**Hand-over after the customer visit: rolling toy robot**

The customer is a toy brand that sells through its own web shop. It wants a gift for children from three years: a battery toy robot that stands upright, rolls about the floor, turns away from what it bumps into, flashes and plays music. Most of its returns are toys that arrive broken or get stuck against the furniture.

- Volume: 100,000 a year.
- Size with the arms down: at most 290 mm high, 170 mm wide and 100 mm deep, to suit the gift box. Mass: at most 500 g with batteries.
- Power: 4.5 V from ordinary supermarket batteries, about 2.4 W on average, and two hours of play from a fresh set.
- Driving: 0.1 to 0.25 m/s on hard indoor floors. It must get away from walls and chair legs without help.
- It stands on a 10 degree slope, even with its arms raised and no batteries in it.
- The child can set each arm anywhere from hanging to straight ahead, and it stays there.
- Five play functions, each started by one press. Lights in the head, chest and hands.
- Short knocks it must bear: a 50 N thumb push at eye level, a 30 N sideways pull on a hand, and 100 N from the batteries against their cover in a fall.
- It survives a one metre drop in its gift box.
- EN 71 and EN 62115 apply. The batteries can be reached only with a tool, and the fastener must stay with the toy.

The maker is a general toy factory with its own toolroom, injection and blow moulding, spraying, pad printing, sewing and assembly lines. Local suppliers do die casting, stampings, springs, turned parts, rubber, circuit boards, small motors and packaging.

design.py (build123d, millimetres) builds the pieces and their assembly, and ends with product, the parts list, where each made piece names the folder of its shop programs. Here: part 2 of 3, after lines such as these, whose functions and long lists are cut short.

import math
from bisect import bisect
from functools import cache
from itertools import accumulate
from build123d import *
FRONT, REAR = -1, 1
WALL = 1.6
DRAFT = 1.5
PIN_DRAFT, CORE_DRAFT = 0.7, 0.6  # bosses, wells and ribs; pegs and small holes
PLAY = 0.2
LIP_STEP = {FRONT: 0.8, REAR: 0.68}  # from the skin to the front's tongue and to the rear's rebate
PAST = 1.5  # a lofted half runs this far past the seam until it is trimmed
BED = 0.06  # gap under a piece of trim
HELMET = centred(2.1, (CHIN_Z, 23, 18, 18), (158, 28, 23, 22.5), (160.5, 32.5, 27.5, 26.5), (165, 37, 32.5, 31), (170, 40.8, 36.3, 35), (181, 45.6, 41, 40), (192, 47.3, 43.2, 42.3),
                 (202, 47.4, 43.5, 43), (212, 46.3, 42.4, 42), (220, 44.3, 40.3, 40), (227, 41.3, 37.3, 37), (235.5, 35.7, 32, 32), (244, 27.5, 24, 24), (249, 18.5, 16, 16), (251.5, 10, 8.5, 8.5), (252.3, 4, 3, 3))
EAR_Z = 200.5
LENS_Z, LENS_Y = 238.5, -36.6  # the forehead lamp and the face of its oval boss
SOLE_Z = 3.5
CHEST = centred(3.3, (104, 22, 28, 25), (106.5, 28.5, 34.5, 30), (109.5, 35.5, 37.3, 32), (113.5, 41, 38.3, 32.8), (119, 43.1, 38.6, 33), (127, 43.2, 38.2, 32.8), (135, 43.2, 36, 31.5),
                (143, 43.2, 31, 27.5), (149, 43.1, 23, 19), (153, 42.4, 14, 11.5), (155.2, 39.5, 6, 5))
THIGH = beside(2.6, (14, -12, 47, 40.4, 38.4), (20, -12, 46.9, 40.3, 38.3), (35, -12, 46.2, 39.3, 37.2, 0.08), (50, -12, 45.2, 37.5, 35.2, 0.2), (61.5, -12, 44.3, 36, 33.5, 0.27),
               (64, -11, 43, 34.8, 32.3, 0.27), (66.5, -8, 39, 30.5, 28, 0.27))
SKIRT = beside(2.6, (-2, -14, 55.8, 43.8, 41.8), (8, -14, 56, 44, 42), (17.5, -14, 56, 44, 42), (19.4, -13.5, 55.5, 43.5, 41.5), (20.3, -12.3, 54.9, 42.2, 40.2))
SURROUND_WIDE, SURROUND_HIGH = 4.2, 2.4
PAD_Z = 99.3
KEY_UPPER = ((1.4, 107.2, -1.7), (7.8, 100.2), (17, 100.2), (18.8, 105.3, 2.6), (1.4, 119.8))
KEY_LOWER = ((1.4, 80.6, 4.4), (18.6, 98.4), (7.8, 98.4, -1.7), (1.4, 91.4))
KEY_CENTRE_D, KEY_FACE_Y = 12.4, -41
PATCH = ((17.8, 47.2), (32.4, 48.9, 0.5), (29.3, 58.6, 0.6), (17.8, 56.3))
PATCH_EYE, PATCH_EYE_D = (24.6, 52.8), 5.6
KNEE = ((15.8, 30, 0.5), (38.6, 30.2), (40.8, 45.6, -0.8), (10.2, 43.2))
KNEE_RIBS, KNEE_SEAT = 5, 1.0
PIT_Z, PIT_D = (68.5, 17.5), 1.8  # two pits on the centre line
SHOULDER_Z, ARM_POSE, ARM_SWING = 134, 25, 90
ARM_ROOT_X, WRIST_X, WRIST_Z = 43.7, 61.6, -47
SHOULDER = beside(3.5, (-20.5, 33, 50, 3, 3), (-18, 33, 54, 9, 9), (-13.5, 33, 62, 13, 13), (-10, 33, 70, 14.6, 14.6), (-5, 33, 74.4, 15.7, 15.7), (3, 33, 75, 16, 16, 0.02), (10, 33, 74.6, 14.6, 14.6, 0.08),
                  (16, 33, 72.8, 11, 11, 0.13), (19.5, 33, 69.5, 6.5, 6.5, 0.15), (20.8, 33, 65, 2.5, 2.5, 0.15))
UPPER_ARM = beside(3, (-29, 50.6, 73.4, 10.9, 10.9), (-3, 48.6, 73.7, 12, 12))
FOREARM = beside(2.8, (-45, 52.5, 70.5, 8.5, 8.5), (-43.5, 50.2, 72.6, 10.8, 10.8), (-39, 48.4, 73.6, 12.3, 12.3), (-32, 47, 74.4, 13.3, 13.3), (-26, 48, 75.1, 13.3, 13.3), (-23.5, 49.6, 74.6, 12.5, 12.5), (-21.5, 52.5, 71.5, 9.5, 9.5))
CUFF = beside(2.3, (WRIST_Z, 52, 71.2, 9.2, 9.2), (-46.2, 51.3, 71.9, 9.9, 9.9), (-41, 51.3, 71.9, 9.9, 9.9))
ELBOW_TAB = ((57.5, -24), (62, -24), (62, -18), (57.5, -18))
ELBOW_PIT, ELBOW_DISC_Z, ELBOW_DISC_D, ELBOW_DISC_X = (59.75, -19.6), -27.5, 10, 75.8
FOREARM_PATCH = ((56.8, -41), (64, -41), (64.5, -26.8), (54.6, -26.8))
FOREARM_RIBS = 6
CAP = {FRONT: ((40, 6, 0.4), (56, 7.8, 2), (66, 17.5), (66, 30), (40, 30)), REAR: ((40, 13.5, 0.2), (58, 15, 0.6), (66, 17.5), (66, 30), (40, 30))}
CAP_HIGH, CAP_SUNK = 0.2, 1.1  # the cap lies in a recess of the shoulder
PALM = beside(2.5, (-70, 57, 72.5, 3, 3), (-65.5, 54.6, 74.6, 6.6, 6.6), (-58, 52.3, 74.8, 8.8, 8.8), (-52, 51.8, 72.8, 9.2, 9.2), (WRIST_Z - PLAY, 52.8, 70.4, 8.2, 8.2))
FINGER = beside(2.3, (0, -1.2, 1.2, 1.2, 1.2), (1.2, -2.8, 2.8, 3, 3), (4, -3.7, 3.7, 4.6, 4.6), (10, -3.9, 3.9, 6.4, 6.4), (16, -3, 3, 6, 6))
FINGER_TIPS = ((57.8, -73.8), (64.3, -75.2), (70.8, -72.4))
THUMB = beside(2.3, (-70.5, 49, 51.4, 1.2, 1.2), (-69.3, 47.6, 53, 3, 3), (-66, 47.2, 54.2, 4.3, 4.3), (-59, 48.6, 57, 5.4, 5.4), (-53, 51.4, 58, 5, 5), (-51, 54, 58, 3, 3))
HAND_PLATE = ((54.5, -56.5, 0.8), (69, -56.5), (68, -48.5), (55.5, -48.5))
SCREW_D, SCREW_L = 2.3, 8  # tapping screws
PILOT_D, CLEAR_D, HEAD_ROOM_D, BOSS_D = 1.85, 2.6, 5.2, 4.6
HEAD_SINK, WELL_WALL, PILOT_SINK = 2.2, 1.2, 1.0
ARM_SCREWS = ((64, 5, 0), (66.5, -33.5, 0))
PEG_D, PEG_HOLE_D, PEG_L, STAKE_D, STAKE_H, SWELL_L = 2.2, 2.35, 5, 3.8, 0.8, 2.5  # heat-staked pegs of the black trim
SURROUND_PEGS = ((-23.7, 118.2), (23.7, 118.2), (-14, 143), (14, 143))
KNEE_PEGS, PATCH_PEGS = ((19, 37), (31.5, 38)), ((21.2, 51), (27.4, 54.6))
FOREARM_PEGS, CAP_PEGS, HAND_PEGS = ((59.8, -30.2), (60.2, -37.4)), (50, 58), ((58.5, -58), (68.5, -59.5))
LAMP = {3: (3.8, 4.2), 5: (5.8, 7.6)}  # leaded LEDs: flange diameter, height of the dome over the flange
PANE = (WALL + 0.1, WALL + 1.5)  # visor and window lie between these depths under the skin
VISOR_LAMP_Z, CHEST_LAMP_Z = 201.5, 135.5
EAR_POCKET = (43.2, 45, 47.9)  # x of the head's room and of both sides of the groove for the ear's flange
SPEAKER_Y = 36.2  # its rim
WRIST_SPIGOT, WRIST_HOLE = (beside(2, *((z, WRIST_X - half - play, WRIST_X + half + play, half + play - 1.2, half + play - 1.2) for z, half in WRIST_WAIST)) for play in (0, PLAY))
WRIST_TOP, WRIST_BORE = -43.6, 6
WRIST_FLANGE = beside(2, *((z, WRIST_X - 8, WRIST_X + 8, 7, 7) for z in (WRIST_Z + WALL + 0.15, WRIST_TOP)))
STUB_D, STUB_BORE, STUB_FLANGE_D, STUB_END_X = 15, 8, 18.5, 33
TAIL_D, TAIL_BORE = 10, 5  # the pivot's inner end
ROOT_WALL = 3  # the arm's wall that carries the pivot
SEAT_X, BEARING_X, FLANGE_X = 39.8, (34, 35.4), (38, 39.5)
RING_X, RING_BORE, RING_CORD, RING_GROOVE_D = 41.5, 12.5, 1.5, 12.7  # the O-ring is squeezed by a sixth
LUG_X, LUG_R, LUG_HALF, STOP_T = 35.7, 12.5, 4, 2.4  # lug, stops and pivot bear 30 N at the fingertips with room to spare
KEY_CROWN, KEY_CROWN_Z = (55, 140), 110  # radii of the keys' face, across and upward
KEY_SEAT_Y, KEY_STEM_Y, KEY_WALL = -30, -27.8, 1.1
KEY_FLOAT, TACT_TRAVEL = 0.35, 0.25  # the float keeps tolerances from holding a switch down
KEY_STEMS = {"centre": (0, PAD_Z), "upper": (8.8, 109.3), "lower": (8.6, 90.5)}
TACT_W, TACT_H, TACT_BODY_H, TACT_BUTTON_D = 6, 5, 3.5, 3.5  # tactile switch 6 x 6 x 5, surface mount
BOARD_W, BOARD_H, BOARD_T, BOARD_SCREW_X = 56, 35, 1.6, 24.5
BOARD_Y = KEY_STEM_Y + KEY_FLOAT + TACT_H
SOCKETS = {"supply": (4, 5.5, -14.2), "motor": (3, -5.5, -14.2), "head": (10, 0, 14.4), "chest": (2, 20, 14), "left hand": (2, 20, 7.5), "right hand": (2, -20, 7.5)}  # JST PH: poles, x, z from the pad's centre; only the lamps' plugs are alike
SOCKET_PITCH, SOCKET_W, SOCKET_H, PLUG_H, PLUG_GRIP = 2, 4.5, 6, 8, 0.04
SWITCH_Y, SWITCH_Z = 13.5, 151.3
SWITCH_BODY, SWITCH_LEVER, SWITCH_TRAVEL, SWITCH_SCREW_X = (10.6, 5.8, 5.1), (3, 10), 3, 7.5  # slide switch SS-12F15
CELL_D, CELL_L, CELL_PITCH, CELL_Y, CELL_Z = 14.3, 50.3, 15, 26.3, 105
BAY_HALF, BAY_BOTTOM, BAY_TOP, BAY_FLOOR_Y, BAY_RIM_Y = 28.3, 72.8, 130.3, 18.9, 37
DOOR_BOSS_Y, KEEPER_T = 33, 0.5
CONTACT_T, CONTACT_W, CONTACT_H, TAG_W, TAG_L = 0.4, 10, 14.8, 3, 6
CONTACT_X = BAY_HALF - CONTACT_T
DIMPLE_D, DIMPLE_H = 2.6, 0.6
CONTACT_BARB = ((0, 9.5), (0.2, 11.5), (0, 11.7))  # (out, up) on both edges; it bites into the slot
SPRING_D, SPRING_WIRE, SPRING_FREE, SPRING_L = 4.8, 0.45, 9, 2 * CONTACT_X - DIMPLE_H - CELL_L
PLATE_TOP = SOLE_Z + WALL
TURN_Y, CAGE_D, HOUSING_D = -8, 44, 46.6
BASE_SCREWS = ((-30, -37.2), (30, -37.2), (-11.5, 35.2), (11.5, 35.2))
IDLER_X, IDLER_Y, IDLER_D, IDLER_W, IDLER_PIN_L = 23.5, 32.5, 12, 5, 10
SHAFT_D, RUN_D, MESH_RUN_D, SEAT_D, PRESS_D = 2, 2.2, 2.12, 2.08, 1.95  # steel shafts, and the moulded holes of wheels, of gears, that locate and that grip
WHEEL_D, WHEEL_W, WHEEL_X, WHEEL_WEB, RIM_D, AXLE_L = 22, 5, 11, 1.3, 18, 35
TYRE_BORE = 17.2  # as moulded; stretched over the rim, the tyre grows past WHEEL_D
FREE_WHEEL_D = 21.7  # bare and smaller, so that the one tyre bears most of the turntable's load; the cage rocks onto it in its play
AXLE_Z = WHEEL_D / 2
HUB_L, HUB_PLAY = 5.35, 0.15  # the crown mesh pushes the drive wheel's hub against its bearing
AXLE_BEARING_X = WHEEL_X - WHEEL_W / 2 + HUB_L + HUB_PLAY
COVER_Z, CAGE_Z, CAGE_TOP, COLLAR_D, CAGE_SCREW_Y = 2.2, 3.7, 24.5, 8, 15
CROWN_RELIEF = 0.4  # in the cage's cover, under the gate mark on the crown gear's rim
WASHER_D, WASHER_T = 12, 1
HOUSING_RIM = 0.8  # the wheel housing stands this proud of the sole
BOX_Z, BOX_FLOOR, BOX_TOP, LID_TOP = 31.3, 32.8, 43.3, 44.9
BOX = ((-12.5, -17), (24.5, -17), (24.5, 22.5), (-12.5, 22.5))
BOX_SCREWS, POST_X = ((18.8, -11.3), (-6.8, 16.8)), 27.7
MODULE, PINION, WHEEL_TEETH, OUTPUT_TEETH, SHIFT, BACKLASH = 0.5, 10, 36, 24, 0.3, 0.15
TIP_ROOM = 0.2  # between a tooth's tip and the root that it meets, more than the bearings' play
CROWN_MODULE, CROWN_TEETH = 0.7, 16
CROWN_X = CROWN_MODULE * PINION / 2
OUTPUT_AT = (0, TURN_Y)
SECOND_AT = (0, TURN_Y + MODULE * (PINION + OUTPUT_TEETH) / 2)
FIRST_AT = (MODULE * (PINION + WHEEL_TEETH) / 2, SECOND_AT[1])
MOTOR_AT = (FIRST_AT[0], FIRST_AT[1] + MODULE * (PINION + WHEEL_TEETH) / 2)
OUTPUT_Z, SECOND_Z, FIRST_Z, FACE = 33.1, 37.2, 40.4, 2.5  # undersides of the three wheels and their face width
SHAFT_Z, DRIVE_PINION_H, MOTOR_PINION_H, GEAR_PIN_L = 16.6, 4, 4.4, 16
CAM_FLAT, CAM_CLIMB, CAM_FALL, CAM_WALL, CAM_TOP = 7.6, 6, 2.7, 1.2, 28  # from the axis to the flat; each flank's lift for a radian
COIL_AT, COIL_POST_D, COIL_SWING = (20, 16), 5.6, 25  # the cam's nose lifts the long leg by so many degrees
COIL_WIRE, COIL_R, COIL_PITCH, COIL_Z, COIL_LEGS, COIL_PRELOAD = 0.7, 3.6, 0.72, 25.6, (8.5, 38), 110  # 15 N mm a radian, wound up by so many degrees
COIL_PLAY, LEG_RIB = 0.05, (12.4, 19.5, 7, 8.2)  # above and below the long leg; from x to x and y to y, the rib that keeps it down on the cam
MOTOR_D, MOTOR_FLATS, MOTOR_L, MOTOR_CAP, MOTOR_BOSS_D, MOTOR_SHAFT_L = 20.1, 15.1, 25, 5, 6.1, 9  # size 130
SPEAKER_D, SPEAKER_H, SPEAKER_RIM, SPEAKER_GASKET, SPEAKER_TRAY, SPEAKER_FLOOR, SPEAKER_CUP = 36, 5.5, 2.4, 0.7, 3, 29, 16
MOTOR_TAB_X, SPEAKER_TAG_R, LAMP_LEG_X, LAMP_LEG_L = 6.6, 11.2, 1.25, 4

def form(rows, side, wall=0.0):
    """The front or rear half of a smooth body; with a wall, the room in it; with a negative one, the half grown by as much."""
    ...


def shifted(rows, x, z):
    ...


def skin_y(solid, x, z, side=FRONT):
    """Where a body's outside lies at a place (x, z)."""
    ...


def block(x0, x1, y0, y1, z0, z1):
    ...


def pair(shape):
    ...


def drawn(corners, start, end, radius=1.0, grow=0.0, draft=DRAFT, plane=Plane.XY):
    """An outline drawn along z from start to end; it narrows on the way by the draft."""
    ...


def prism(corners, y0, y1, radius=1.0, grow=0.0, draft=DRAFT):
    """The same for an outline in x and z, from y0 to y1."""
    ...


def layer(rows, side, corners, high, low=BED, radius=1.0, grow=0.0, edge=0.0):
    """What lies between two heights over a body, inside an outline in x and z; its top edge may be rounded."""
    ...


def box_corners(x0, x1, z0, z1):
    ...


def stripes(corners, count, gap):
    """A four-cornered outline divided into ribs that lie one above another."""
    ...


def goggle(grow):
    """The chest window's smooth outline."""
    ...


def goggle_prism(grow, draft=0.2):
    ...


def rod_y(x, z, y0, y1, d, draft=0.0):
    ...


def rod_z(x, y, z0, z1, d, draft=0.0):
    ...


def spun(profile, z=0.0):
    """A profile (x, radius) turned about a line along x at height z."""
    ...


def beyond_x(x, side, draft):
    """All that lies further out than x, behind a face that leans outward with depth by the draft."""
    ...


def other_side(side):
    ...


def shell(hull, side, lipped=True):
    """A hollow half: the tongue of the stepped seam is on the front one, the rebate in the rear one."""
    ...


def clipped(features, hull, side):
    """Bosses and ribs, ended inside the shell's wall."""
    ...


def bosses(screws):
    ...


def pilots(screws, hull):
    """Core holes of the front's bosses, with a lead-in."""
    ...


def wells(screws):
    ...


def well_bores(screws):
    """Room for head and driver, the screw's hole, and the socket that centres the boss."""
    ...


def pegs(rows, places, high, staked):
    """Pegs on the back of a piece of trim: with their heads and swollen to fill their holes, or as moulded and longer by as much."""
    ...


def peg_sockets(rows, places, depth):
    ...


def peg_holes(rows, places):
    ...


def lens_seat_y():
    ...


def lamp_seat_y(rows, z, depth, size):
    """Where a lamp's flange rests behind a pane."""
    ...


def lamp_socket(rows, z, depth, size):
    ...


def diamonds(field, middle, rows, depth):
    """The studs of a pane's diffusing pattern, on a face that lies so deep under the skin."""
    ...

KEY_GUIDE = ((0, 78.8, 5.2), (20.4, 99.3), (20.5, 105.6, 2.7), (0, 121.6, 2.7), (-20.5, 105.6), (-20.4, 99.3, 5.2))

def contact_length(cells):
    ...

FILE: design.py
def make_window():
    with BuildPart() as window:
        add(form(CHEST, FRONT, PANE[0]) & goggle_prism(0.8) - prism(KEY_GUIDE, -46, -12, 1, 0.7, 0))
        add(form(CHEST, FRONT, -0.9) & goggle_prism(-SURROUND_WIDE - PLAY))
        add(pair(beyond_x(BEARING_X[0], FRONT, -DRAFT)), mode=Mode.SUBTRACT)  # clear of the shoulders' bearings
        add(form(CHEST, FRONT, PANE[1]), mode=Mode.SUBTRACT)
        add(form(CHEST, FRONT, 0.6) & goggle_prism(-SURROUND_WIDE - PLAY - 1.3), mode=Mode.SUBTRACT)
        add(diamonds(Face(goggle(-SURROUND_WIDE - 0.7)), CHEST_LAMP_Z - 0.8, CHEST, -0.9))
        add([*peg_sockets(CHEST, SURROUND_PEGS, PANE[0] + 0.7), lamp_socket(CHEST, CHEST_LAMP_Z, 0.6, 3)])
        add(peg_holes(CHEST, SURROUND_PEGS), mode=Mode.SUBTRACT)
    return window.part


def key_dome(depth):
    """All behind the crowned face that the four outer keys share, less a depth."""
    across, upward = KEY_CROWN
    y, sag = KEY_FACE_Y + depth, across - math.sqrt(across ** 2 - 24 ** 2)
    wire = Wire([Edge.make_three_point_arc((-24, y + sag, KEY_CROWN_Z), (0, y, KEY_CROWN_Z), (24, y + sag, KEY_CROWN_Z)),
                 *Wire.make_polygon([(24, y + sag, KEY_CROWN_Z), (24, -15, KEY_CROWN_Z), (-24, -15, KEY_CROWN_Z), (-24, y + sag, KEY_CROWN_Z)], close=False).edges()])
    axis = Axis((0, KEY_FACE_Y + upward, KEY_CROWN_Z), (1, 0, 0))
    return Solid.revolve(Face(wire).rotate(axis, -20), 40, axis)


def key(corners, stem, left):
    """A hollow key with a stem; its flange stands out on the side away from the pad's centre."""
    out = 1.1 * math.copysign(1, stem[1] - PAD_Z)
    with BuildPart() as cap:
        add(prism(corners, KEY_SEAT_Y + 1, -44, 1.2, 0, 0.8) & key_dome(0))
        fillet(cap.faces().sort_by(Axis.Y)[0].edges(), 0.8)
        add(prism([(x + 1.1, z + out, *bow) for x, z, *bow in corners], KEY_SEAT_Y, KEY_SEAT_Y + 1, 1.2, -0.1, 0))
        add(prism(corners, KEY_SEAT_Y + 2, -44, 0.4, -KEY_WALL, 0.8) & key_dome(1.5), mode=Mode.SUBTRACT)
        add(rod_y(*stem, KEY_STEM_Y, -44, 2.4, PIN_DRAFT) & key_dome(0.7))
    return cap.part if left else cap.part.mirror(Plane.YZ)


def make_key_upper_left():
    return key(KEY_UPPER, KEY_STEMS["upper"], True)


def make_key_upper_right():
    return key(KEY_UPPER, KEY_STEMS["upper"], False)


def make_key_lower_left():
    return key(KEY_LOWER, KEY_STEMS["lower"], True)


def make_key_lower_right():
    return key(KEY_LOWER, KEY_STEMS["lower"], False)


def make_key_centre():
    with BuildPart() as cap:
        add(rod_y(0, PAD_Z, KEY_SEAT_Y + 1, KEY_FACE_Y - 0.3, KEY_CENTRE_D, -0.6))
        fillet(cap.edges().sort_by(Axis.Y)[0], 1.5)
        add(rod_y(0, PAD_Z, KEY_SEAT_Y, KEY_SEAT_Y + 1, KEY_CENTRE_D + 2))
        add(rod_y(0, PAD_Z, KEY_SEAT_Y + 2, KEY_FACE_Y + 1.3, KEY_CENTRE_D - 2 * KEY_WALL, -0.6), mode=Mode.SUBTRACT)
        add(rod_y(0, PAD_Z, KEY_STEM_Y, KEY_FACE_Y + 0.5, 2.4, PIN_DRAFT))
        add(rod_y(0, PAD_Z, KEY_FACE_Y + 0.1, KEY_FACE_Y - 0.5, 7, 40), mode=Mode.SUBTRACT)  # dished for a fingertip
    return cap.part


def ribbed(rows, corners, seat, ribs, places, staked):
    """A black panel with half-round ribs across it."""
    r = (corners[3][1] - corners[0][1]) / ribs / 4
    with BuildPart() as panel:
        add(layer(rows, FRONT, corners, seat + 1.1, seat + BED, 0.9))
        add([layer(rows, FRONT, rib, seat + 1.3 + r, seat + 0.55, 1.05 * r, -0.25, 0.65 * r) for rib in stripes(corners, ribs, 0.2)])
        add(pegs(rows, places, 2 * seat + 0.8, staked))
    return panel.part


@cache
def make_knee_left(staked=True):
    return ribbed(THIGH, KNEE, KNEE_SEAT, KNEE_RIBS, KNEE_PEGS, staked)


def make_knee_right(staked=True):
    return make_knee_left(staked).mirror(Plane.YZ)


@cache
def make_patch_left(staked=True):
    x, z = PATCH_EYE
    y = skin_y(form(THIGH, FRONT), x, z)
    with BuildPart() as patch:
        add(layer(THIGH, FRONT, PATCH, 1.5, BED, 1.8, 0, 0.6))
        add((rod_y(x, z, y - 2.7, y + 3, PATCH_EYE_D, 6) - form(THIGH, FRONT, -0.75)).solid())  # the round eye
        add(rod_y(x, z, y - 2, y - 3, PATCH_EYE_D - 3.2, 35), mode=Mode.SUBTRACT)
        add(pegs(THIGH, PATCH_PEGS, 1.2, staked))
    return patch.part


def make_patch_right(staked=True):
    return make_patch_left(staked).mirror(Plane.YZ)


# ================= Arms and hands; the left ones lie at +x =================
def cap_field(side, grow):
    return prism(CAP[side], -2 * side, 30 * side, 0, grow, -1)


@cache
def arm_hull(side, wall):
    with BuildPart() as hull:
        for rows in (SHOULDER, UPPER_ARM, FOREARM, CUFF):
            add(form(rows, side, wall))
        add(beyond_x(ARM_ROOT_X + wall, side, 1), mode=Mode.INTERSECT)
        add(cap_field(side, wall + PLAY / 2) - form(SHOULDER, side, wall + CAP_SUNK), mode=Mode.SUBTRACT)
        if not wall:
            r = ELBOW_DISC_D / 2
            add(spun(((ELBOW_DISC_X - 4, r), (ELBOW_DISC_X - 0.8, r - 0.2), (ELBOW_DISC_X - 0.2, r - 1), (ELBOW_DISC_X, 1)), ELBOW_DISC_Z) - other_side(side).moved(Pos(0, -side * PAST, 0)))
    return hull.part.solid()


def stub():
    """The hollow pivot with its flange and the groove for the friction ring."""
    r, groove, flange, tail = STUB_D / 2, RING_GROOVE_D / 2, STUB_FLANGE_D / 2, TAIL_D / 2
    return spun(((STUB_END_X, tail - 0.4), (STUB_END_X + 0.4, tail), (LUG_X - 0.05, tail), (LUG_X + 0.05, r), (FLANGE_X[0] - 0.05, r), (FLANGE_X[0] + 0.1, flange), (FLANGE_X[1] - 0.1, flange), (FLANGE_X[1], r),
                 (RING_X - 1.1, r), (RING_X - 1, groove + 0.4), (RING_X - 0.6, groove), (RING_X + 0.6, groove), (RING_X + 1, groove + 0.4), (RING_X + 1.1, r), (ARM_ROOT_X + 1.2, r)))


def root_wall(side):
    """The thickened wall at the pivot's root; it faces the body, where a sink mark is hidden."""
    return (prism(box_corners(ARM_ROOT_X, ARM_ROOT_X + ROOT_WALL, -25, 25), 0, 20 * side, 0, 0, -1) & arm_hull(side, LIP_STEP[side])).solid()


def arm_openings(side):
    way = spun(((STUB_END_X - 1, TAIL_BORE / 2), (LUG_X + 0.5, TAIL_BORE / 2), (LUG_X + 2, STUB_BORE / 2), (ARM_ROOT_X + 4, STUB_BORE / 2)))
    return [way, form(WRIST_HOLE, side), *(rod_z(x, 0, 13, 26, PEG_HOLE_D) for x in CAP_PEGS)]


@cache
def make_arm_front_left():
    with BuildPart() as arm:
        add(shell(arm_hull, FRONT, False))
        add(root_wall(FRONT))
        add(stub() - other_side(FRONT))
        add(layer(UPPER_ARM, FRONT, ELBOW_TAB, 0.8, -LIP_STEP[FRONT], 0.6))
        y = skin_y(form(UPPER_ARM, FRONT), *ELBOW_PIT)
        add(rod_y(*ELBOW_PIT, y - 0.15, y - 1.2, PIT_D - 0.4, 15), mode=Mode.SUBTRACT)
        add([*clipped(bosses(ARM_SCREWS), arm_hull, FRONT), *peg_sockets(FOREARM, FOREARM_PEGS, LIP_STEP[FRONT])])
        add([*pilots(ARM_SCREWS, arm_hull), *peg_holes(FOREARM, FOREARM_PEGS), *arm_openings(FRONT)], mode=Mode.SUBTRACT)
    return arm.part


@cache
def make_arm_rear_left():
    with BuildPart() as arm:
        add(shell(arm_hull, REAR, False))
        add(root_wall(REAR))
        add(stub() - other_side(REAR))
        add(prism(box_corners(LUG_X + 0.15, FLANGE_X[1] - 0.15, -LUG_HALF, LUG_HALF), STUB_D / 2 - 2, LUG_R, 0, 0.05, 0.6))
        add(clipped(wells(ARM_SCREWS), arm_hull, REAR))
        add([*well_bores(ARM_SCREWS), *arm_openings(REAR)], mode=Mode.SUBTRACT)
    return arm.part


def make_arm_front_right():
    return make_arm_front_left().mirror(Plane.YZ)


def make_arm_rear_right():
    return make_arm_rear_left().mirror(Plane.YZ)


def whole(rows, wall):
    return (form(rows, FRONT, wall) - other_side(FRONT)).fuse(form(rows, REAR, wall) - other_side(REAR)).solid()


@cache
def make_cap_left():
    with BuildPart() as cap:
        for side in (FRONT, REAR):
            add((form(SHOULDER, side, -CAP_HIGH) & cap_field(side, -PLAY / 2)) - form(SHOULDER, side, CAP_SUNK - BED) - other_side(side))
        add(block(ARM_ROOT_X + 0.4, 0, -30, 30, -30, 30), mode=Mode.SUBTRACT)
        add([(rod_z(x, 0, 15.2, 26, PEG_D) & whole(SHOULDER, CAP_SUNK / 2)).solid() for x in CAP_PEGS])
    return cap.part


def make_cap_right():
    return make_cap_left().mirror(Plane.YZ)


@cache
def make_forearm_patch_left(staked=True):
    return ribbed(FOREARM, FOREARM_PATCH, 0, FOREARM_RIBS, FOREARM_PEGS, staked)


def make_forearm_patch_right(staked=True):
    return make_forearm_patch_left(staked).mirror(Plane.YZ)


@cache
def hand_hull(side, wall):
    with BuildPart() as hull:
        for rows in (PALM, THUMB, *(shifted(FINGER, *tip) for tip in FINGER_TIPS)):
            add(form(rows, side, wall))
        if not wall:
            add(form(WRIST_SPIGOT, side))
            add(form(WRIST_FLANGE, side))
    return hull.part.solid()


def hand_openings(side):
    return [rod_z(WRIST_X, 0, WRIST_Z - 4, WRIST_TOP - WALL, WRIST_BORE), rod_z(WRIST_X, 0, WRIST_Z, WRIST_TOP + 1, 3.1)]


def hand(side):
    """Half a hollow hand. The back has two pegs, the palm their sockets."""
    with BuildPart() as half:
        add(shell(hand_hull, side, False))
        add(clipped([rod_y(x, z, 0, 20 * side, 3.6, PIN_DRAFT) for x, z in HAND_PEGS], hand_hull, side))
        if side == FRONT:
            add([layer(PALM, FRONT, HAND_PLATE, 0.6, -LIP_STEP[FRONT], 1.2), *(rod_y(x, z, 0, 3, 1.7) for x, z in HAND_PEGS)])
        else:
            add([rod_y(x, z, 0, 5, 1.8) for x, z in HAND_PEGS], mode=Mode.SUBTRACT)
        add(hand_openings(side), mode=Mode.SUBTRACT)
    return half.part


@cache
def make_hand_back_left():
    return hand(FRONT)


@cache
def make_hand_palm_left():
    return hand(REAR)


def make_hand_back_right():
    return make_hand_back_left().mirror(Plane.YZ)


def make_hand_palm_right():
    return make_hand_palm_left().mirror(Plane.YZ)


# ================= Base and drive =================
BOTTOM = (Align.CENTER, Align.CENTER, Align.MIN)
TOP = (Align.CENTER, Align.CENTER, Align.MAX)


def screw_cups(places, z):
    """Cups that sink screw heads into a plate whose underside is at z."""
    return [rod_z(x, y, z + HEAD_SINK + 1.5, z + 0.5, HEAD_ROOM_D + 2.2, 1) for x, y in places]


def cup_bores(places, z):
    return [cut for x, y in places for cut in (rod_z(x, y, z + HEAD_SINK, z - 1, HEAD_ROOM_D, 1), rod_z(x, y, z, z + 6, CLEAR_D))]


def idler_slots():
    """Seats for the idlers' pins, open from above; ribs of the rear body shut them."""
    r, half = SEAT_D / 2, IDLER_PIN_L / 2 + 0.1
    with BuildPart() as slots:
        with BuildSketch(Plane.YZ.offset(-IDLER_X), Plane.YZ.offset(IDLER_X)):
            with Locations((IDLER_Y, IDLER_D / 2)):
                Circle(r)
                Polygon((-r, 0), (r, 0), (r, 0.5), (r + 0.5, 1), (-r - 0.5, 1), (-r, 0.5), align=None)
        extrude(amount=half, both=True)
    return slots.solids()


def base_hollows():
    """What is cored from below: the wheel housing and the two posts."""
    return [rod_z(0, TURN_Y, SOLE_Z - 1, BOX_Z, HOUSING_D, -PIN_DRAFT), *(rod_z(x, TURN_Y, SOLE_Z - 0.5, BOX_Z - SCREW_L, 4.6, -PIN_DRAFT) for x in (-POST_X, POST_X))]


def make_base():
    gap, z = IDLER_W / 2 + 0.3, IDLER_D / 2
    with BuildPart() as base:
        for side in (FRONT, REAR):  # the plate follows the inside of the skirt
            add(pair((form(SKIRT, side, WALL + PLAY) & block(0, 70, 0, 60 * side, SOLE_Z, PLATE_TOP)).solid()))
        add([rod_z(0, TURN_Y, PLATE_TOP, BOX_Z, HOUSING_D + 3, -PIN_DRAFT), rod_z(0, TURN_Y, SOLE_Z, SOLE_Z - HOUSING_RIM, HOUSING_D + 3, -10)])
        add(drawn(box_corners(11, 40, -40, 40), BOX_Z + 1, CAGE_TOP, 0, 0, 1), mode=Mode.SUBTRACT)  # room for the centring spring's leg
        add([rod_z(x, TURN_Y, BOX_Z, PLATE_TOP, 6.6, PIN_DRAFT) for x in (-POST_X, POST_X)])
        add(rod_z(*COIL_AT, COIL_Z - COIL_WIRE / 2 - COIL_PLAY, PLATE_TOP, COIL_POST_D + 2.8, PIN_DRAFT) - rod_z(*COIL_AT, COIL_Z, PLATE_TOP, COIL_POST_D + 0.3, -PIN_DRAFT))  # carries the spring's coil and takes the end of its post
        add(screw_cups(BASE_SCREWS, SOLE_Z))
        for x in (-IDLER_X, IDLER_X):
            add(drawn(box_corners(x - IDLER_PIN_L / 2 - 1.4, x + IDLER_PIN_L / 2 + 1.4, IDLER_Y - 2.3, IDLER_Y + 2.3), PLATE_TOP, z + 0.8, 0.6))
            add(drawn(box_corners(x - gap, x + gap, IDLER_Y - z - 0.6, IDLER_Y + z + 0.4), SOLE_Z - 1, IDLER_D, 0.5, 0, 0), mode=Mode.SUBTRACT)
        add([*base_hollows(), *cup_bores(BASE_SCREWS, SOLE_Z), *idler_slots()], mode=Mode.SUBTRACT)
        add([rod_z(x, TURN_Y, BOX_Z, BOX_Z - SCREW_L - 1, PILOT_D, -CORE_DRAFT) for x in (-POST_X, POST_X)], mode=Mode.SUBTRACT)
    return base.part


def make_idler():
    with BuildPart() as wheel:
        Cylinder(IDLER_D / 2, IDLER_W)
        fillet(wheel.edges().filter_by(GeomType.CIRCLE), 1)
        for way in (1, -1):
            add(rod_z(0, 0, way * 0.7, way * 3, IDLER_D - 3.2, 3) - rod_z(0, 0, way * 3, 0, 4.4, 3), mode=Mode.SUBTRACT)
        Hole(RUN_D / 2)
    return wheel.part


def leg_angle():
    """The direction from the cage's axis to the centring spring's long leg, where it lies on the cam's flat."""
    post = Vector(*COIL_AT) - Vector(*OUTPUT_AT)
    return math.degrees(math.atan2(post.Y, post.X) - math.acos((CAM_FLAT + COIL_R + COIL_WIRE / 2) / post.length))


def cam_outline(less):
    """The heart cam, or what lies so much inside it: a flat, and two involutes that meet in a nose."""
    flank = lambda lift, way: [Vector(CAM_FLAT - less + lift * k / 4, -way * lift).rotate(Axis.Z, leg_angle() - way * math.degrees(k / 4)) for k in range(round(56 / lift))]
    climb, fall = Edge.make_spline(flank(CAM_CLIMB, 1)), Edge.make_spline(flank(CAM_FALL, -1))
    nose = Vector(climb.find_intersection_points(fall)[0])
    with BuildSketch() as cam:
        with BuildLine():
            add([edge.trim(0, edge.param_at_point(nose)) for edge in (climb, fall)])
            Line(climb @ 0, fall @ 0)
        make_face()
        fillet(cam.vertices(), CAM_WALL + 0.3 - less)
    return cam.face()


def make_cage():
    ceiling, bearing = CAGE_TOP - 1.5, AXLE_BEARING_X
    with BuildPart() as cage:
        add(rod_z(0, 0, CAGE_Z, CAGE_TOP, CAGE_D, -1))
        fillet(cage.edges().sort_by(Axis.Z)[-1], 1.5)
        add(rod_z(0, 0, CAGE_Z, ceiling, CAGE_D - 3, -1), mode=Mode.SUBTRACT)
        extrude(Pos(0, 0, CAGE_TOP) * (cam_outline(0) - cam_outline(CAM_WALL)), CAM_TOP - CAGE_TOP, dir=(0, 0, 1))
        add([rod_z(0, 0, BOX_Z - 0.4, CAGE_TOP, COLLAR_D - 0.06, 0.5), rod_z(0, 0, SHAFT_Z + DRIVE_PINION_H + 0.15, ceiling, 5.5, 1)])
        add([rod_z(0, y, COVER_Z + HEAD_SINK + 1.5, ceiling, BOSS_D, PIN_DRAFT) for y in (-CAGE_SCREW_Y, CAGE_SCREW_Y)])
        add(pair(drawn(box_corners(bearing, bearing + 2.2, -4, 4), ceiling, AXLE_Z - RUN_D / 2, 0.4, 0.12, 0.5)))
        with BuildSketch(Plane.YZ):  # the axle's two seats
            with Locations((0, AXLE_Z - 2)):
                SlotCenterToCenter(4, RUN_D, rotation=90)
        extrude(amount=AXLE_L / 2, both=True, mode=Mode.SUBTRACT)
        add([rod_z(0, y, CAGE_Z + 2, ceiling - 0.5, PILOT_D, -CORE_DRAFT) for y in (-CAGE_SCREW_Y, CAGE_SCREW_Y)], mode=Mode.SUBTRACT)
        add([rod_z(0, 0, SHAFT_Z, CAGE_TOP, MESH_RUN_D), rod_z(0, 0, CAGE_TOP - 0.5, BOX_Z, COLLAR_D - 3.2, 1)], mode=Mode.SUBTRACT)  # the shaft's lower bearing, right above its pinion; the collar stands clear
        add(rod_z(0, 0, SHAFT_Z + DRIVE_PINION_H + 0.45, SHAFT_Z + DRIVE_PINION_H, MESH_RUN_D, 40), mode=Mode.SUBTRACT)
    return cage.part


def make_cage_cover():
    screws, bearing = ((0, -CAGE_SCREW_Y), (0, CAGE_SCREW_Y)), AXLE_BEARING_X
    with BuildPart() as cover:
        add(rod_z(0, 0, COVER_Z, CAGE_Z, CAGE_D))
        chamfer(cover.edges().sort_by(Axis.Z)[0], 0.6)
        add(rod_z(0, 0, CAGE_Z, CAGE_Z + 1.2, CAGE_D - 3.3, -5) - rod_z(0, 0, CAGE_Z, CAGE_Z + 1.2, CAGE_D - 5.5, 2))  # pilot
        add([*screw_cups(screws, COVER_Z), *pair(drawn(box_corners(bearing, bearing + 2.2, -4, 4), CAGE_Z, AXLE_Z - RUN_D / 2, 0.4, 0, 1))])
        add([*cup_bores(screws, COVER_Z), *pair(drawn(box_corners(WHEEL_X - WHEEL_W / 2 - 0.6, bearing, -9.8, 9.8), COVER_Z - 1, CAGE_Z + 2, 0.6, 0, 0))], mode=Mode.SUBTRACT)
        add(drawn(box_corners(-CROWN_ROOT - 2, -CROWN_ROOT + 0.6, -3, 3), CAGE_Z, CAGE_Z - CROWN_RELIEF, 0.6), mode=Mode.SUBTRACT)
    return cover.part


def wheel(bore, rim, flange=0):
    """Hub, web and rim; a flange stands so far over the rim, for a tyre to be pushed against."""
    r = rim / 2
    inner_edge = ((r + flange, 0), (r + flange, 0.9), (r, 0.9)) if flange else ((r, 0),)
    with BuildPart() as part:
        with BuildSketch(Plane.XZ):
            Polygon((bore / 2 + 0.3, 0), *inner_edge, (r - 0.05, WHEEL_W - 0.4), (r - 0.3, WHEEL_W), (r - 1.3, WHEEL_W), (r - 1.4, WHEEL_WEB), (2.4, WHEEL_WEB), (2.3, HUB_L),
                    (bore / 2, HUB_L), (bore / 2, 0.3), align=None)
        revolve(axis=Axis.Z)
    return part.part


def make_drive_wheel():
    return wheel(PRESS_D, RIM_D, flange=1)


def make_free_wheel():
    return wheel(RUN_D, FREE_WHEEL_D)


def make_tyre():
    with BuildPart() as tyre:
        Cylinder(WHEEL_D / 2, WHEEL_W - 0.9, align=BOTTOM)
        fillet(tyre.edges().filter_by(GeomType.CIRCLE), 0.6)
        Hole(TYRE_BORE / 2)  # stretched over the rim
    return tyre.part


def steel_pin(length):
    with BuildPart() as pin:
        Cylinder(SHAFT_D / 2, length, align=BOTTOM)
        chamfer(pin.edges().filter_by(GeomType.CIRCLE), 0.2)
    return pin.part

SHAFT_L = OUTPUT_Z + FACE + 1 - SHAFT_Z


def make_axle():
    return steel_pin(AXLE_L)  # knurled under the crown gear and the drive wheel, drawn plain


def make_shaft():
    return steel_pin(SHAFT_L)  # knurled at both ends, drawn plain


def involute(angle):
    return math.tan(angle) - angle


def tooth_half_angle(module, count, shift, r):
    """Half the angle that an involute tooth of 20 degrees takes up at radius r."""
    pitch, angle = module * count / 2, math.radians(20)
    thick = module * (math.pi / 2 + 2 * shift * math.tan(angle)) - BACKLASH / 2
    return thick / 2 / pitch + involute(angle) - involute(math.acos(min(pitch * math.cos(angle) / r, 1)))


def toothed(module, count, shift, start, high, turn=0.0):
    """A spur gear's teeth between two heights; the first one points along x."""
    pitch = module * count / 2
    root, tip = pitch - module * (1 - shift) - TIP_ROOM, pitch + module * (1 + shift)
    foot = max(root, pitch * math.cos(math.radians(20)))
    at = lambda r, k, way: Vector(r, 0).rotate(Axis.Z, turn + 360 * k / count + way * math.degrees(tooth_half_angle(module, count, shift, r)))
    with BuildSketch(Plane.XY.offset(start)) as teeth:
        with BuildLine():
            for k in range(count):
                for way in (-1, 1):
                    ThreePointArc(at(foot, k, way), at((foot + tip) / 2, k, way), at(tip, k, way))
                    if foot > root:
                        Line(at(root, k, way), at(foot, k, way))
                Line(at(tip, k, -1), at(tip, k, 1))
                Line(at(root, k, 1), at(root, k + 1, -1))
        make_face()
    return Solid.extrude(teeth.sketch.face(), (0, 0, high))


def bore(d, high):
    """A shaft's hole with a lead-in at both ends."""
    return [rod_z(0, 0, 0, high, d), rod_z(0, 0, 0.2, -0.1, d, 40), rod_z(0, 0, high - 0.2, high + 0.1, d, 40)]


def pressed_gear(module, count, shift, high):
    with BuildPart() as gear:
        add(toothed(module, count, shift, 0, high))
        add(bore(PRESS_D, high), mode=Mode.SUBTRACT)
    return gear.part


def make_motor_pinion():
    return pressed_gear(MODULE, PINION, SHIFT, MOTOR_PINION_H)


def make_output_gear():
    with BuildPart() as gear:
        add(pressed_gear(MODULE, OUTPUT_TEETH, -SHIFT, FACE + 1))
        add(rod_z(0, 0, 1.4, FACE + 1, 7.8, 3) - rod_z(0, 0, FACE + 1, 0, 4.6, 3), mode=Mode.SUBTRACT)  # web
    return gear.part


def make_drive_pinion():
    return pressed_gear(CROWN_MODULE, PINION, SHIFT, DRIVE_PINION_H)


PINION_H = SECOND_Z - OUTPUT_Z


def make_compound_gear():
    with BuildPart() as gear:
        add([toothed(MODULE, PINION, SHIFT, 0, PINION_H), toothed(MODULE, WHEEL_TEETH, -SHIFT, PINION_H, FACE, 180 / WHEEL_TEETH)])
        add(rod_z(0, 0, PINION_H + 1.4, PINION_H + FACE, 13.6, 5) - rod_z(0, 0, PINION_H + FACE, PINION_H, 5, 5), mode=Mode.SUBTRACT)  # web
        add(bore(MESH_RUN_D, PINION_H + FACE), mode=Mode.SUBTRACT)
    return gear.part


CROWN_ROOT, CROWN_TIP, CROWN_RADII, CROWN_HUB = 4.6, 3.05, (5.6, 6.9), 3  # from the pinion's axis; the teeth's ends
CROWN_RIM = (3.9, 5.1)  # radii of a rim that backs the teeth's inner ends
CROWN_BACK = WHEEL_X - WHEEL_W / 2 - CROWN_ROOT  # the drive wheel is pressed home against the hub
CROWN_SLEEVE = WHEEL_X - WHEEL_W / 2 + CROWN_ROOT - PLAY / 2  # a sleeve keeps the free wheel in its place


def crown_tooth_section(r):
    """The rack tooth that the pinion rolls on at this radius of the crown."""
    rolling = r * PINION / CROWN_TEETH
    slope = math.tan(math.acos(CROWN_X * math.cos(math.radians(20)) / rolling))
    half = lambda x: math.pi * r / CROWN_TEETH - rolling * tooth_half_angle(CROWN_MODULE, PINION, SHIFT, rolling) - (rolling - x) * slope - BACKLASH / 3
    low, top = min(half(CROWN_ROOT), 0.92 * math.pi * r / CROWN_TEETH), max(half(CROWN_TIP), 0.1)
    return Wire.make_polygon([(r, -low, 0), (r, low, 0), (r, top, CROWN_ROOT - CROWN_TIP), (r, -top, CROWN_ROOT - CROWN_TIP)])


def make_crown_gear():
    inner, outer = (crown_tooth_section(r) for r in CROWN_RADII)
    with BuildPart() as crown:
        Cylinder(CROWN_RADII[1] + 0.2, 1.4, align=TOP)
        add(rod_z(0, 0, 0, CROWN_ROOT - CROWN_TIP, 2 * CROWN_RIM[1]) - rod_z(0, 0, 0, CROWN_ROOT, 2 * CROWN_RIM[0], 3))
        add([rod_z(0, 0, -CROWN_BACK, -1, 4.6, 1), rod_z(0, 0, CROWN_SLEEVE, -1, 4.3, CORE_DRAFT)])
        with PolarLocations(0, CROWN_TEETH, start_angle=180 / CROWN_TEETH):
            add(Solid.make_loft([Pos(CROWN_RIM[1] - 0.3 - CROWN_RADII[0]) * inner, inner, outer], True))
        with Locations((0, 0, -CROWN_BACK)):
            add(bore(PRESS_D, CROWN_BACK + CROWN_HUB)[:2], mode=Mode.SUBTRACT)
        add(rod_z(0, 0, CROWN_HUB, CROWN_SLEEVE, RUN_D, CORE_DRAFT), mode=Mode.SUBTRACT)
    return crown.part


def make_thrust_washer():
    with BuildPart() as washer:
        Cylinder(WASHER_D / 2, WASHER_T, align=BOTTOM)
        Hole(COLLAR_D / 2 + PLAY)
    return washer.part


def coil_turn():
    """Degrees through which the centring spring is wound, from its short leg to its long one."""
    return 6 * 360 + leg_angle() + 270


def make_centring_spring():
    """A left-handed torsion spring about z: the short leg points to -x at the top, the long one leaves at z = 0."""
    high, (short, long) = COIL_PITCH * coil_turn() / 360, COIL_LEGS
    with BuildPart() as spring:
        with BuildLine() as path:
            coil = Edge.make_helix(COIL_PITCH, high, COIL_R, lefthand=True).rotate(Axis.Z, leg_angle() + 180)
            add(coil)
            PolarLine(coil @ 0, long, leg_angle() - 90)
            Line(coil @ 1, coil @ 1 - Vector(short, 0))
        with BuildSketch(path.wire() ^ 0):
            Circle(COIL_WIRE / 2)
        sweep(path=path.wire())
    return spring.part


GEAR_PIN_Z = BOX_FLOOR - 2.8


def make_gearbox():
    with BuildPart() as tray:
        add(drawn(BOX, BOX_Z, BOX_TOP, 4, 0, PIN_DRAFT))
        add(drawn(box_corners(-POST_X - 4, POST_X + 4, TURN_Y - 5, TURN_Y + 5), BOX_Z, BOX_FLOOR + 0.3, 3))  # lugs
        add([drawn(box_corners(-POST_X - 1, BOX[0][0] + 1, y - 0.65, y + 0.65), BOX_FLOOR, BOX_FLOOR + 5, 0, 0, 1) for y in (TURN_Y - 4, TURN_Y + 4)])  # ribs on the long one
        add(drawn(BOX, BOX_TOP, BOX_FLOOR, 2.5, -WALL, PIN_DRAFT), mode=Mode.SUBTRACT)
        add([rod_z(*OUTPUT_AT, CAGE_TOP + WASHER_T, BOX_Z, COLLAR_D + 3.6, 1), *(rod_z(*at, GEAR_PIN_Z - 1.2, BOX_Z, 4.4, 1) for at in (FIRST_AT, SECOND_AT))])
        add([rod_z(*FIRST_AT, FIRST_Z - PINION_H - 0.1, BOX_FLOOR, 4.4, 1), *(rod_z(*at, OUTPUT_Z - 0.1, BOX_FLOOR, 4, 1) for at in (SECOND_AT, OUTPUT_AT))])  # the gears' seats
        add(rod_z(*COIL_AT, COIL_Z - 2.5, BOX_Z, COIL_POST_D - 0.1, CORE_DRAFT))  # the centring spring's post, and the peg for its short leg
        add(rod_z(COIL_AT[0] - COIL_LEGS[0] + 1.5, COIL_AT[1] - COIL_R - COIL_WIRE / 2 - 1.25, BOX_Z - 2, BOX_Z, 2.5))
        add(drawn(box_corners(*LEG_RIB), BOX_Z, COIL_Z + COIL_WIRE / 2 + COIL_PLAY, 0.5, 0, CORE_DRAFT))  # keeps the long leg down
        add(rod_z(*COIL_AT, COIL_Z - 1.2, BOX_FLOOR, COIL_POST_D - 2.8, 1), mode=Mode.SUBTRACT)
        add([rod_z(*at, BOX_TOP, BOX_FLOOR, BOSS_D, PIN_DRAFT) for at in BOX_SCREWS])
        add([rod_z(*OUTPUT_AT, BOX_Z, CAGE_TOP, COLLAR_D + 0.12, CORE_DRAFT), rod_z(*OUTPUT_AT, CAGE_TOP + WASHER_T + 0.3, CAGE_TOP + WASHER_T - 0.1, COLLAR_D + PLAY, 40)], mode=Mode.SUBTRACT)  # the socket for the cage's collar
        add([rod_z(*OUTPUT_AT, BOX_Z, BOX_TOP, MESH_RUN_D), rod_z(*OUTPUT_AT, BOX_Z + 0.3, BOX_Z - 0.1, MESH_RUN_D, 40)], mode=Mode.SUBTRACT)  # the shaft's upper bearing, right under its gear
        add([rod_z(*at, GEAR_PIN_Z, BOX_TOP, SEAT_D - 0.04, CORE_DRAFT) for at in (FIRST_AT, SECOND_AT)], mode=Mode.SUBTRACT)
        add([*(rod_z(*at, BOX_TOP, BOX_FLOOR, PILOT_D, -CORE_DRAFT) for at in BOX_SCREWS), *(rod_z(x, TURN_Y, BOX_Z, BOX_TOP, CLEAR_D) for x in (-POST_X, POST_X))], mode=Mode.SUBTRACT)
    return tray.part


HOOK_W, HOOK_BARB, HOOK_Z = 5, 0.7, LID_TOP + MOTOR_L + 0.3  # the arms that snap over the motor


def hook_windows():
    """The room under each barb, cored through the lid."""
    x, y, r = *MOTOR_AT, MOTOR_D / 2
    return [drawn(box_corners(*sorted((x + way * 6, x + way * (r + 0.35))), y - HOOK_W / 2 - 0.4, y + HOOK_W / 2 + 0.4), BOX_TOP - 2, HOOK_Z, 0, 0, 0.6) for way in (1, -1)]


def make_gearbox_lid():
    x, y, r = *MOTOR_AT, MOTOR_D / 2
    barb = r - 0.5 - HOOK_BARB
    with BuildPart() as lid:
        add(drawn(BOX, BOX_TOP, LID_TOP, 4, -0.15))
        add(drawn(BOX, BOX_TOP, BOX_TOP - 1, 2.5, -WALL - 0.12, 5) - drawn(BOX, BOX_TOP - 1, BOX_TOP, 1.4, -WALL - 1.1, 1))  # pilot
        add([rod_z(*FIRST_AT, GEAR_PIN_Z + GEAR_PIN_L + 1.4, LID_TOP, 5.8, 1), rod_z(*SECOND_AT, GEAR_PIN_Z + GEAR_PIN_L + 1.4, LID_TOP, 4.4, 1), rod_z(*SECOND_AT, SECOND_Z + FACE + 0.3, BOX_TOP, 3.8, 0.5)])
        for way in (1, -1):  # cheeks on the motor's flats, and the hooks
            add(drawn(box_corners(x - 5, x + 5, *sorted((y + way * (MOTOR_FLATS / 2 + 0.05), y + way * (MOTOR_FLATS / 2 + 1.5)))), LID_TOP, LID_TOP + 10, 0, 0, 0.6))
            profile = [(r, LID_TOP), (r + 2.1, LID_TOP), (r + 1.5, HOOK_Z + 2.6), (r + 0.2, HOOK_Z + 2.6), (barb, HOOK_Z + 0.6), (barb, HOOK_Z), (r, HOOK_Z)]
            arm = Solid.extrude(Face(Wire.make_polygon([(x + way * u, y - 5, z) for u, z in profile])), (0, 10, 0))
            add(arm & drawn(box_corners(x - 20, x + 20, y - HOOK_W / 2, y + HOOK_W / 2), LID_TOP, HOOK_Z + 3, 0, 0, 0.6))
        add([*hook_windows(), rod_z(x, y, BOX_TOP, LID_TOP, MOTOR_BOSS_D + 0.1), *(rod_z(*at, BOX_TOP, LID_TOP, CLEAR_D) for at in BOX_SCREWS)], mode=Mode.SUBTRACT)
        add([rod_z(*at, BOX_FLOOR, GEAR_PIN_Z + GEAR_PIN_L + 0.2, SEAT_D) for at in (FIRST_AT, SECOND_AT)], mode=Mode.SUBTRACT)
    return lid.part


# ================= Electrics =================
def contact_corners(cells):
    """A contact's outline (u, v, corner radius): u along the bay's end, v up from its floor. A single one has a solder tag."""
    half, tag = contact_length(cells) / 2, TAG_W / 2
    edge = [(half, 0, 0.5), *((half + out, up, 0) for out, up in CONTACT_BARB), (half, CONTACT_H, 1)]
    return [*edge, *((-u, v, radius) for u, v, radius in edge[::-1]), *([(-tag, 0, 0.3), (-tag, -TAG_L, 1), (tag, -TAG_L, 1), (tag, 0, 0.3)] if cells == 1 else [])]


CONTACT_PILOT, TAG_HOLE = (1.5, CONTACT_H - 2.2), (1.2, 1.6 - TAG_L)  # diameter, v


def dimple_places(cells):
    return [((k - (cells - 1) / 2) * CELL_PITCH, CELL_Y - BAY_FLOOR_Y) for k in range(cells)]


def contact(cells):
    with BuildPart() as plate:
        with BuildSketch() as flat:
            Polygon(*[corner[:2] for corner in contact_corners(cells)], align=None)
            for u, v, radius in contact_corners(cells):
                if radius:
                    fillet(flat.vertices().sort_by_distance((u, v, 0))[0], radius)
            for d, v in (CONTACT_PILOT, TAG_HOLE)[:3 - cells]:
                with Locations((0, v)):
                    Circle(d / 2, mode=Mode.SUBTRACT)
        extrude(amount=CONTACT_T)
        for z, mode in ((0, Mode.ADD), (CONTACT_T, Mode.SUBTRACT)):
            add([rod_z(u, v, z - DIMPLE_H, z, DIMPLE_D, 45) for u, v in dimple_places(cells)], mode=mode)
    return plate.part


def make_terminal():
    return contact(1)


def make_bridge():
    return contact(2)


def make_spring():
    with BuildPart() as spring:
        Cylinder(SPRING_D / 2, SPRING_L, align=BOTTOM)
        Hole(SPRING_D / 2 - SPRING_WIRE)
    return spring.part


def socket_pins(name):
    """Where a socket's pins stand on the board."""
    poles, x, y = SOCKETS[name]
    return [(x + (k - (poles - 1) / 2) * SOCKET_PITCH, y) for k in range(poles)]


def make_board():
    with BuildPart() as board:
        with BuildSketch():
            RectangleRounded(BOARD_W, BOARD_H, 2)
            with Locations((-BOARD_SCREW_X, 0), (BOARD_SCREW_X, 0)):
                Circle(CLEAR_D / 2, mode=Mode.SUBTRACT)
            with Locations([pin for name in SOCKETS for pin in socket_pins(name)]):
                Circle(0.375, mode=Mode.SUBTRACT)
        extrude(amount=BOARD_T)
    return board.part


# ================= Bought parts =================
def socket(poles):
    """JST PH header."""
    length = (poles + 1) * SOCKET_PITCH - 0.1
    with BuildPart() as header:
        Box(length, SOCKET_W, SOCKET_H, align=BOTTOM)
        with Locations((0, 0, 1.5)):
            Box(length - 1, SOCKET_W - 1, SOCKET_H, align=BOTTOM, mode=Mode.SUBTRACT)
            with Locations((0, SOCKET_W / 2)):
                Box(1.2, 2, SOCKET_H, align=BOTTOM, mode=Mode.SUBTRACT)  # keyway
        with GridLocations(SOCKET_PITCH, 0, poles, 1):
            Cylinder(0.32, 3.2, align=TOP)
    return header.part


def plug(poles):
    length = (poles + 1) * SOCKET_PITCH - 0.1
    with BuildPart() as housing:
        with Locations((0, 0, 1.5)):
            Box(length - 1 + PLUG_GRIP, SOCKET_W - 1 + PLUG_GRIP, SOCKET_H - 1.5, align=BOTTOM)
            with Locations((0, SOCKET_W / 2 - 0.5)):
                Box(1, 1, SOCKET_H - 1.5, align=BOTTOM)  # key
        with Locations((0, 0, SOCKET_H)):
            Box(length, SOCKET_W - 0.6, PLUG_H - SOCKET_H, align=BOTTOM)
    return housing.part


def make_tact_body():
    with BuildPart() as body:
        Box(TACT_W, TACT_W, TACT_BODY_H, align=BOTTOM)
        with GridLocations(TACT_W + 1, 4.5, 2, 2):
            Box(2, 0.7, 0.3, align=BOTTOM)
        with Locations((0, 0, TACT_BODY_H - 0.8 - TACT_TRAVEL)):
            Cylinder(TACT_BUTTON_D / 2 + 0.1, 3, align=BOTTOM, mode=Mode.SUBTRACT)
    return body.part


def make_tact_button():
    return rod_z(0, 0, TACT_BODY_H - 0.8, TACT_H, TACT_BUTTON_D)


def make_switch_body():
    length, width, depth = SWITCH_BODY
    with BuildPart() as body:
        Box(length, width, depth, align=TOP)
        Box(2 * SWITCH_SCREW_X + 4.5, width - 0.8, 0.5, align=TOP)  # ears
        with Locations((-SWITCH_SCREW_X, 0), (SWITCH_SCREW_X, 0)):
            Hole(1.1)
        Box(SWITCH_LEVER[0] + SWITCH_TRAVEL, SWITCH_LEVER[0] + 0.2, 2, align=TOP, mode=Mode.SUBTRACT)
        with Locations([(k * SWITCH_TRAVEL, 0, -depth) for k in (-1, 0, 1)]):
            Box(0.4, 1.6, 3, align=TOP)
    return body.part


def make_switch_lever():
    side = SWITCH_LEVER[0] / 2
    return block(-SWITCH_TRAVEL / 2 - side, side - SWITCH_TRAVEL / 2, -side, side, -1.95, SWITCH_LEVER[1])


def make_motor():
    with BuildPart() as motor:
        for less, start, length in ((0, 0, MOTOR_L - MOTOR_CAP), (1, MOTOR_CAP - MOTOR_L, MOTOR_CAP)):  # can and end cap
            with BuildSketch(Plane.XY.offset(start)):
                Circle((MOTOR_D - less) / 2)
                Rectangle(MOTOR_D, MOTOR_FLATS - less, mode=Mode.INTERSECT)
            extrude(amount=-length)
        fillet(motor.faces().sort_by(Axis.Z)[-1].edges(), 0.9)
        add([rod_z(0, 0, 0, 1.6, MOTOR_BOSS_D), rod_z(0, 0, -MOTOR_L, -MOTOR_L - 1.5, MOTOR_BOSS_D)])
        add(rod_z(0, 0, -2.6, 2, SHAFT_D + 0.04), mode=Mode.SUBTRACT)
        with Locations((-MOTOR_TAB_X, 0, -MOTOR_L), (MOTOR_TAB_X, 0, -MOTOR_L)):
            Box(0.4, 2, 3, align=TOP)
    return motor.part


def make_motor_shaft():
    return rod_z(0, 0, -2.5, MOTOR_SHAFT_L, SHAFT_D)


def make_speaker_frame():
    a, b, g = SPEAKER_D / 2 - SPEAKER_RIM, SPEAKER_FLOOR / 2, -SPEAKER_GASKET
    with BuildPart() as frame:
        with BuildSketch(Plane.XZ):  # gasket, pressed tray and magnet cup
            Polygon((0, -SPEAKER_TRAY), (0, -SPEAKER_H), (SPEAKER_CUP / 2, -SPEAKER_H), (SPEAKER_CUP / 2, -SPEAKER_TRAY - 0.5), (b + 0.4, -SPEAKER_TRAY - 0.5), (a - 0.3, g - 0.5), (SPEAKER_D / 2, g - 0.5),
                    (SPEAKER_D / 2, 0), (a, 0), (a, g), (a - 0.8, g), (b, -SPEAKER_TRAY), align=None)
        revolve(axis=Axis.Z)
        with PolarLocations(SPEAKER_TAG_R, 6):
            Hole(1.5)
        with Locations((0, SPEAKER_TAG_R, -SPEAKER_TRAY - 0.5)):
            Box(6, 5, 0.8, align=TOP)  # solder tags
    return frame.part


def make_speaker_cone():
    a, g, c, low = SPEAKER_D / 2 - SPEAKER_RIM, -SPEAKER_GASKET, SPEAKER_CUP * 0.36, 0.6 - SPEAKER_TRAY
    line = [(a, g), (a - 3.3, g), (c, low), (c / 2, low + 1.1), (0, low + 1.4)]
    with BuildPart() as cone:
        with BuildSketch(Plane.XZ):
            Polygon(*[(r, z + 0.25) for r, z in line], *line[::-1], align=None)
        revolve(axis=Axis.Z)
    return cone.part


def lamp(size):
    flange, dome = LAMP[size]
    with BuildPart() as led:
        Cylinder(size / 2, dome + 1, align=BOTTOM)
        fillet(led.edges().sort_by(Axis.Z)[-1], size / 2 - 0.15)
        Cylinder(flange / 2, 1, align=BOTTOM)
        with Locations((-LAMP_LEG_X, 0), (LAMP_LEG_X, 0)):
            Box(0.5, 0.5, LAMP_LEG_L, align=TOP)
    return led.part


def make_cell():
    with BuildPart() as cell:
        Cylinder(CELL_D / 2, CELL_L - 1.2, align=BOTTOM)
        chamfer(cell.edges().filter_by(GeomType.CIRCLE), 0.45)
        Cylinder(2.55, CELL_L, align=BOTTOM)
    return cell.part


def screw(d, length):
    """Pan-head tapping screw with a cross recess."""
    with BuildPart() as part:
        with BuildSketch(Plane.XZ):
            Polygon((0, -length), (0.1 * d, -length), (d / 2, 0.8 * d - length), (d / 2, 0), (0.95 * d, 0), (0.95 * d, 0.48 * d), (0.63 * d, 0.83 * d), (0, 0.83 * d), align=None)
        revolve(axis=Axis.Z)
        with Locations(Location((0, 0, 0.83 * d)), Location((0, 0, 0.83 * d), (0, 0, 90))):
            Box(d, 0.2 * d, 0.45 * d, align=TOP, mode=Mode.SUBTRACT)
    return part.part


def make_keeper():
    return rod_z(0, 0, 0, KEEPER_T, BOSS_D) - rod_z(0, 0, 0, KEEPER_T, SCREW_D)


def make_friction_ring():
    return Solid.make_torus((RING_BORE + RING_CORD) / 2, RING_CORD / 2)


# ================= Places =================
TO_FRONT, TO_REAR, DOWN = Rot(90, 0, 0), Rot(-90, 0, 0), Rot(180, 0, 0)  # where a part's own z points
POSE = Pos(0, 0, SHOULDER_Z) * Rot(-ARM_POSE, 0, 0)
TURNTABLE = Pos(0, TURN_Y, 0)
AXLE = Pos(0, TURN_Y, AXLE_Z)
BOARD = Pos(0, BOARD_Y + BOARD_T, PAD_Z) * TO_FRONT
SWITCH = Pos(0, SWITCH_Y, SWITCH_Z) * TO_REAR
SPEAKER = Pos(0, SPEAKER_Y, EAR_Z) * TO_REAR
MOTOR = Pos(*MOTOR_AT, LID_TOP) * DOWN
SIDES = (1, -1)  # the robot's left, then its right
KEYS = {"Key centre": KEY_STEMS["centre"], **{f"Key {row} {hand}": (way * KEY_STEMS[row][0], KEY_STEMS[row][1]) for row in ("upper", "lower") for hand, way in (("left", 1), ("right", -1))}}
MOTOR_LOOP = ((-19, -5, 76), (-25, -9, 58), (-22, -4, 48), (-14, 2, 49), (-9, 4, 62), (-6, 4, 74))  # slack, so that the base comes out with the motor plugged in
SUPPLY_LOOP = ((11, -8, 74), (15, -9, 56), (21, -7, 51), (24, -3, 62), (21, 1, 80))  # slack, so that the back can stand 60 off while it is plugged in


def outward(way):
    return Rot(0, 90 * way, 0)


def contact_place(way, z):
    return Location(Plane((way * CONTACT_X, BAY_FLOOR_Y, z), x_dir=(0, 0, -way), z_dir=(way, 0, 0)))


def socket_place(name):
    return BOARD * Pos(*SOCKETS[name][1:]) * DOWN


def lamp_places():
    return {"forehead": Pos(0, lens_seat_y() + 1, LENS_Z) * TO_FRONT,
            "visor": Pos(0, lamp_seat_y(HELMET, VISOR_LAMP_Z, PANE[1], 5) + 1, VISOR_LAMP_Z) * TO_FRONT,
            "chest": Pos(0, lamp_seat_y(CHEST, CHEST_LAMP_Z, 0.6, 3) + 1, CHEST_LAMP_Z) * TO_FRONT,
            **{f"{hand} ear": Pos(way * (EAR_POCKET[0] - 1.1), 0, EAR_Z) * outward(way) for hand, way in (("left", 1), ("right", -1))},
            **{f"{hand} hand": POSE * Pos(way * WRIST_X, 0, WRIST_TOP + 1) * DOWN * Rot(0, 0, 90) for hand, way in (("left", 1), ("right", -1))}}


def spot(place, x=0, y=0, z=0):
    return [round(v, 2) for v in (place * Pos(x, y, z)).position]


def way_of(place, x=0, y=0, z=1):
    return [round(v, 4) for v in (place * Pos(x, y, z)).position - place.position]


def wire(colour, d, *points):
    """A lead through points, each (x, y, z) on the frame or (body, (x, y, z))."""
    points = [p if isinstance(p[0], str) else ("frame", p) for p in points]
    spots = [Vector(*p) for _, p in points]
    legs = [(b - a).normalized() for a, b in zip(spots, spots[1:])]
    return {"d": d, "finish": f"{colour} plastic", "through": [[body, list(p), [round(v, 3) for v in (a + b).normalized()]] for (body, p), a, b in zip(points, legs[:1] + legs, legs + legs[-1:])]}
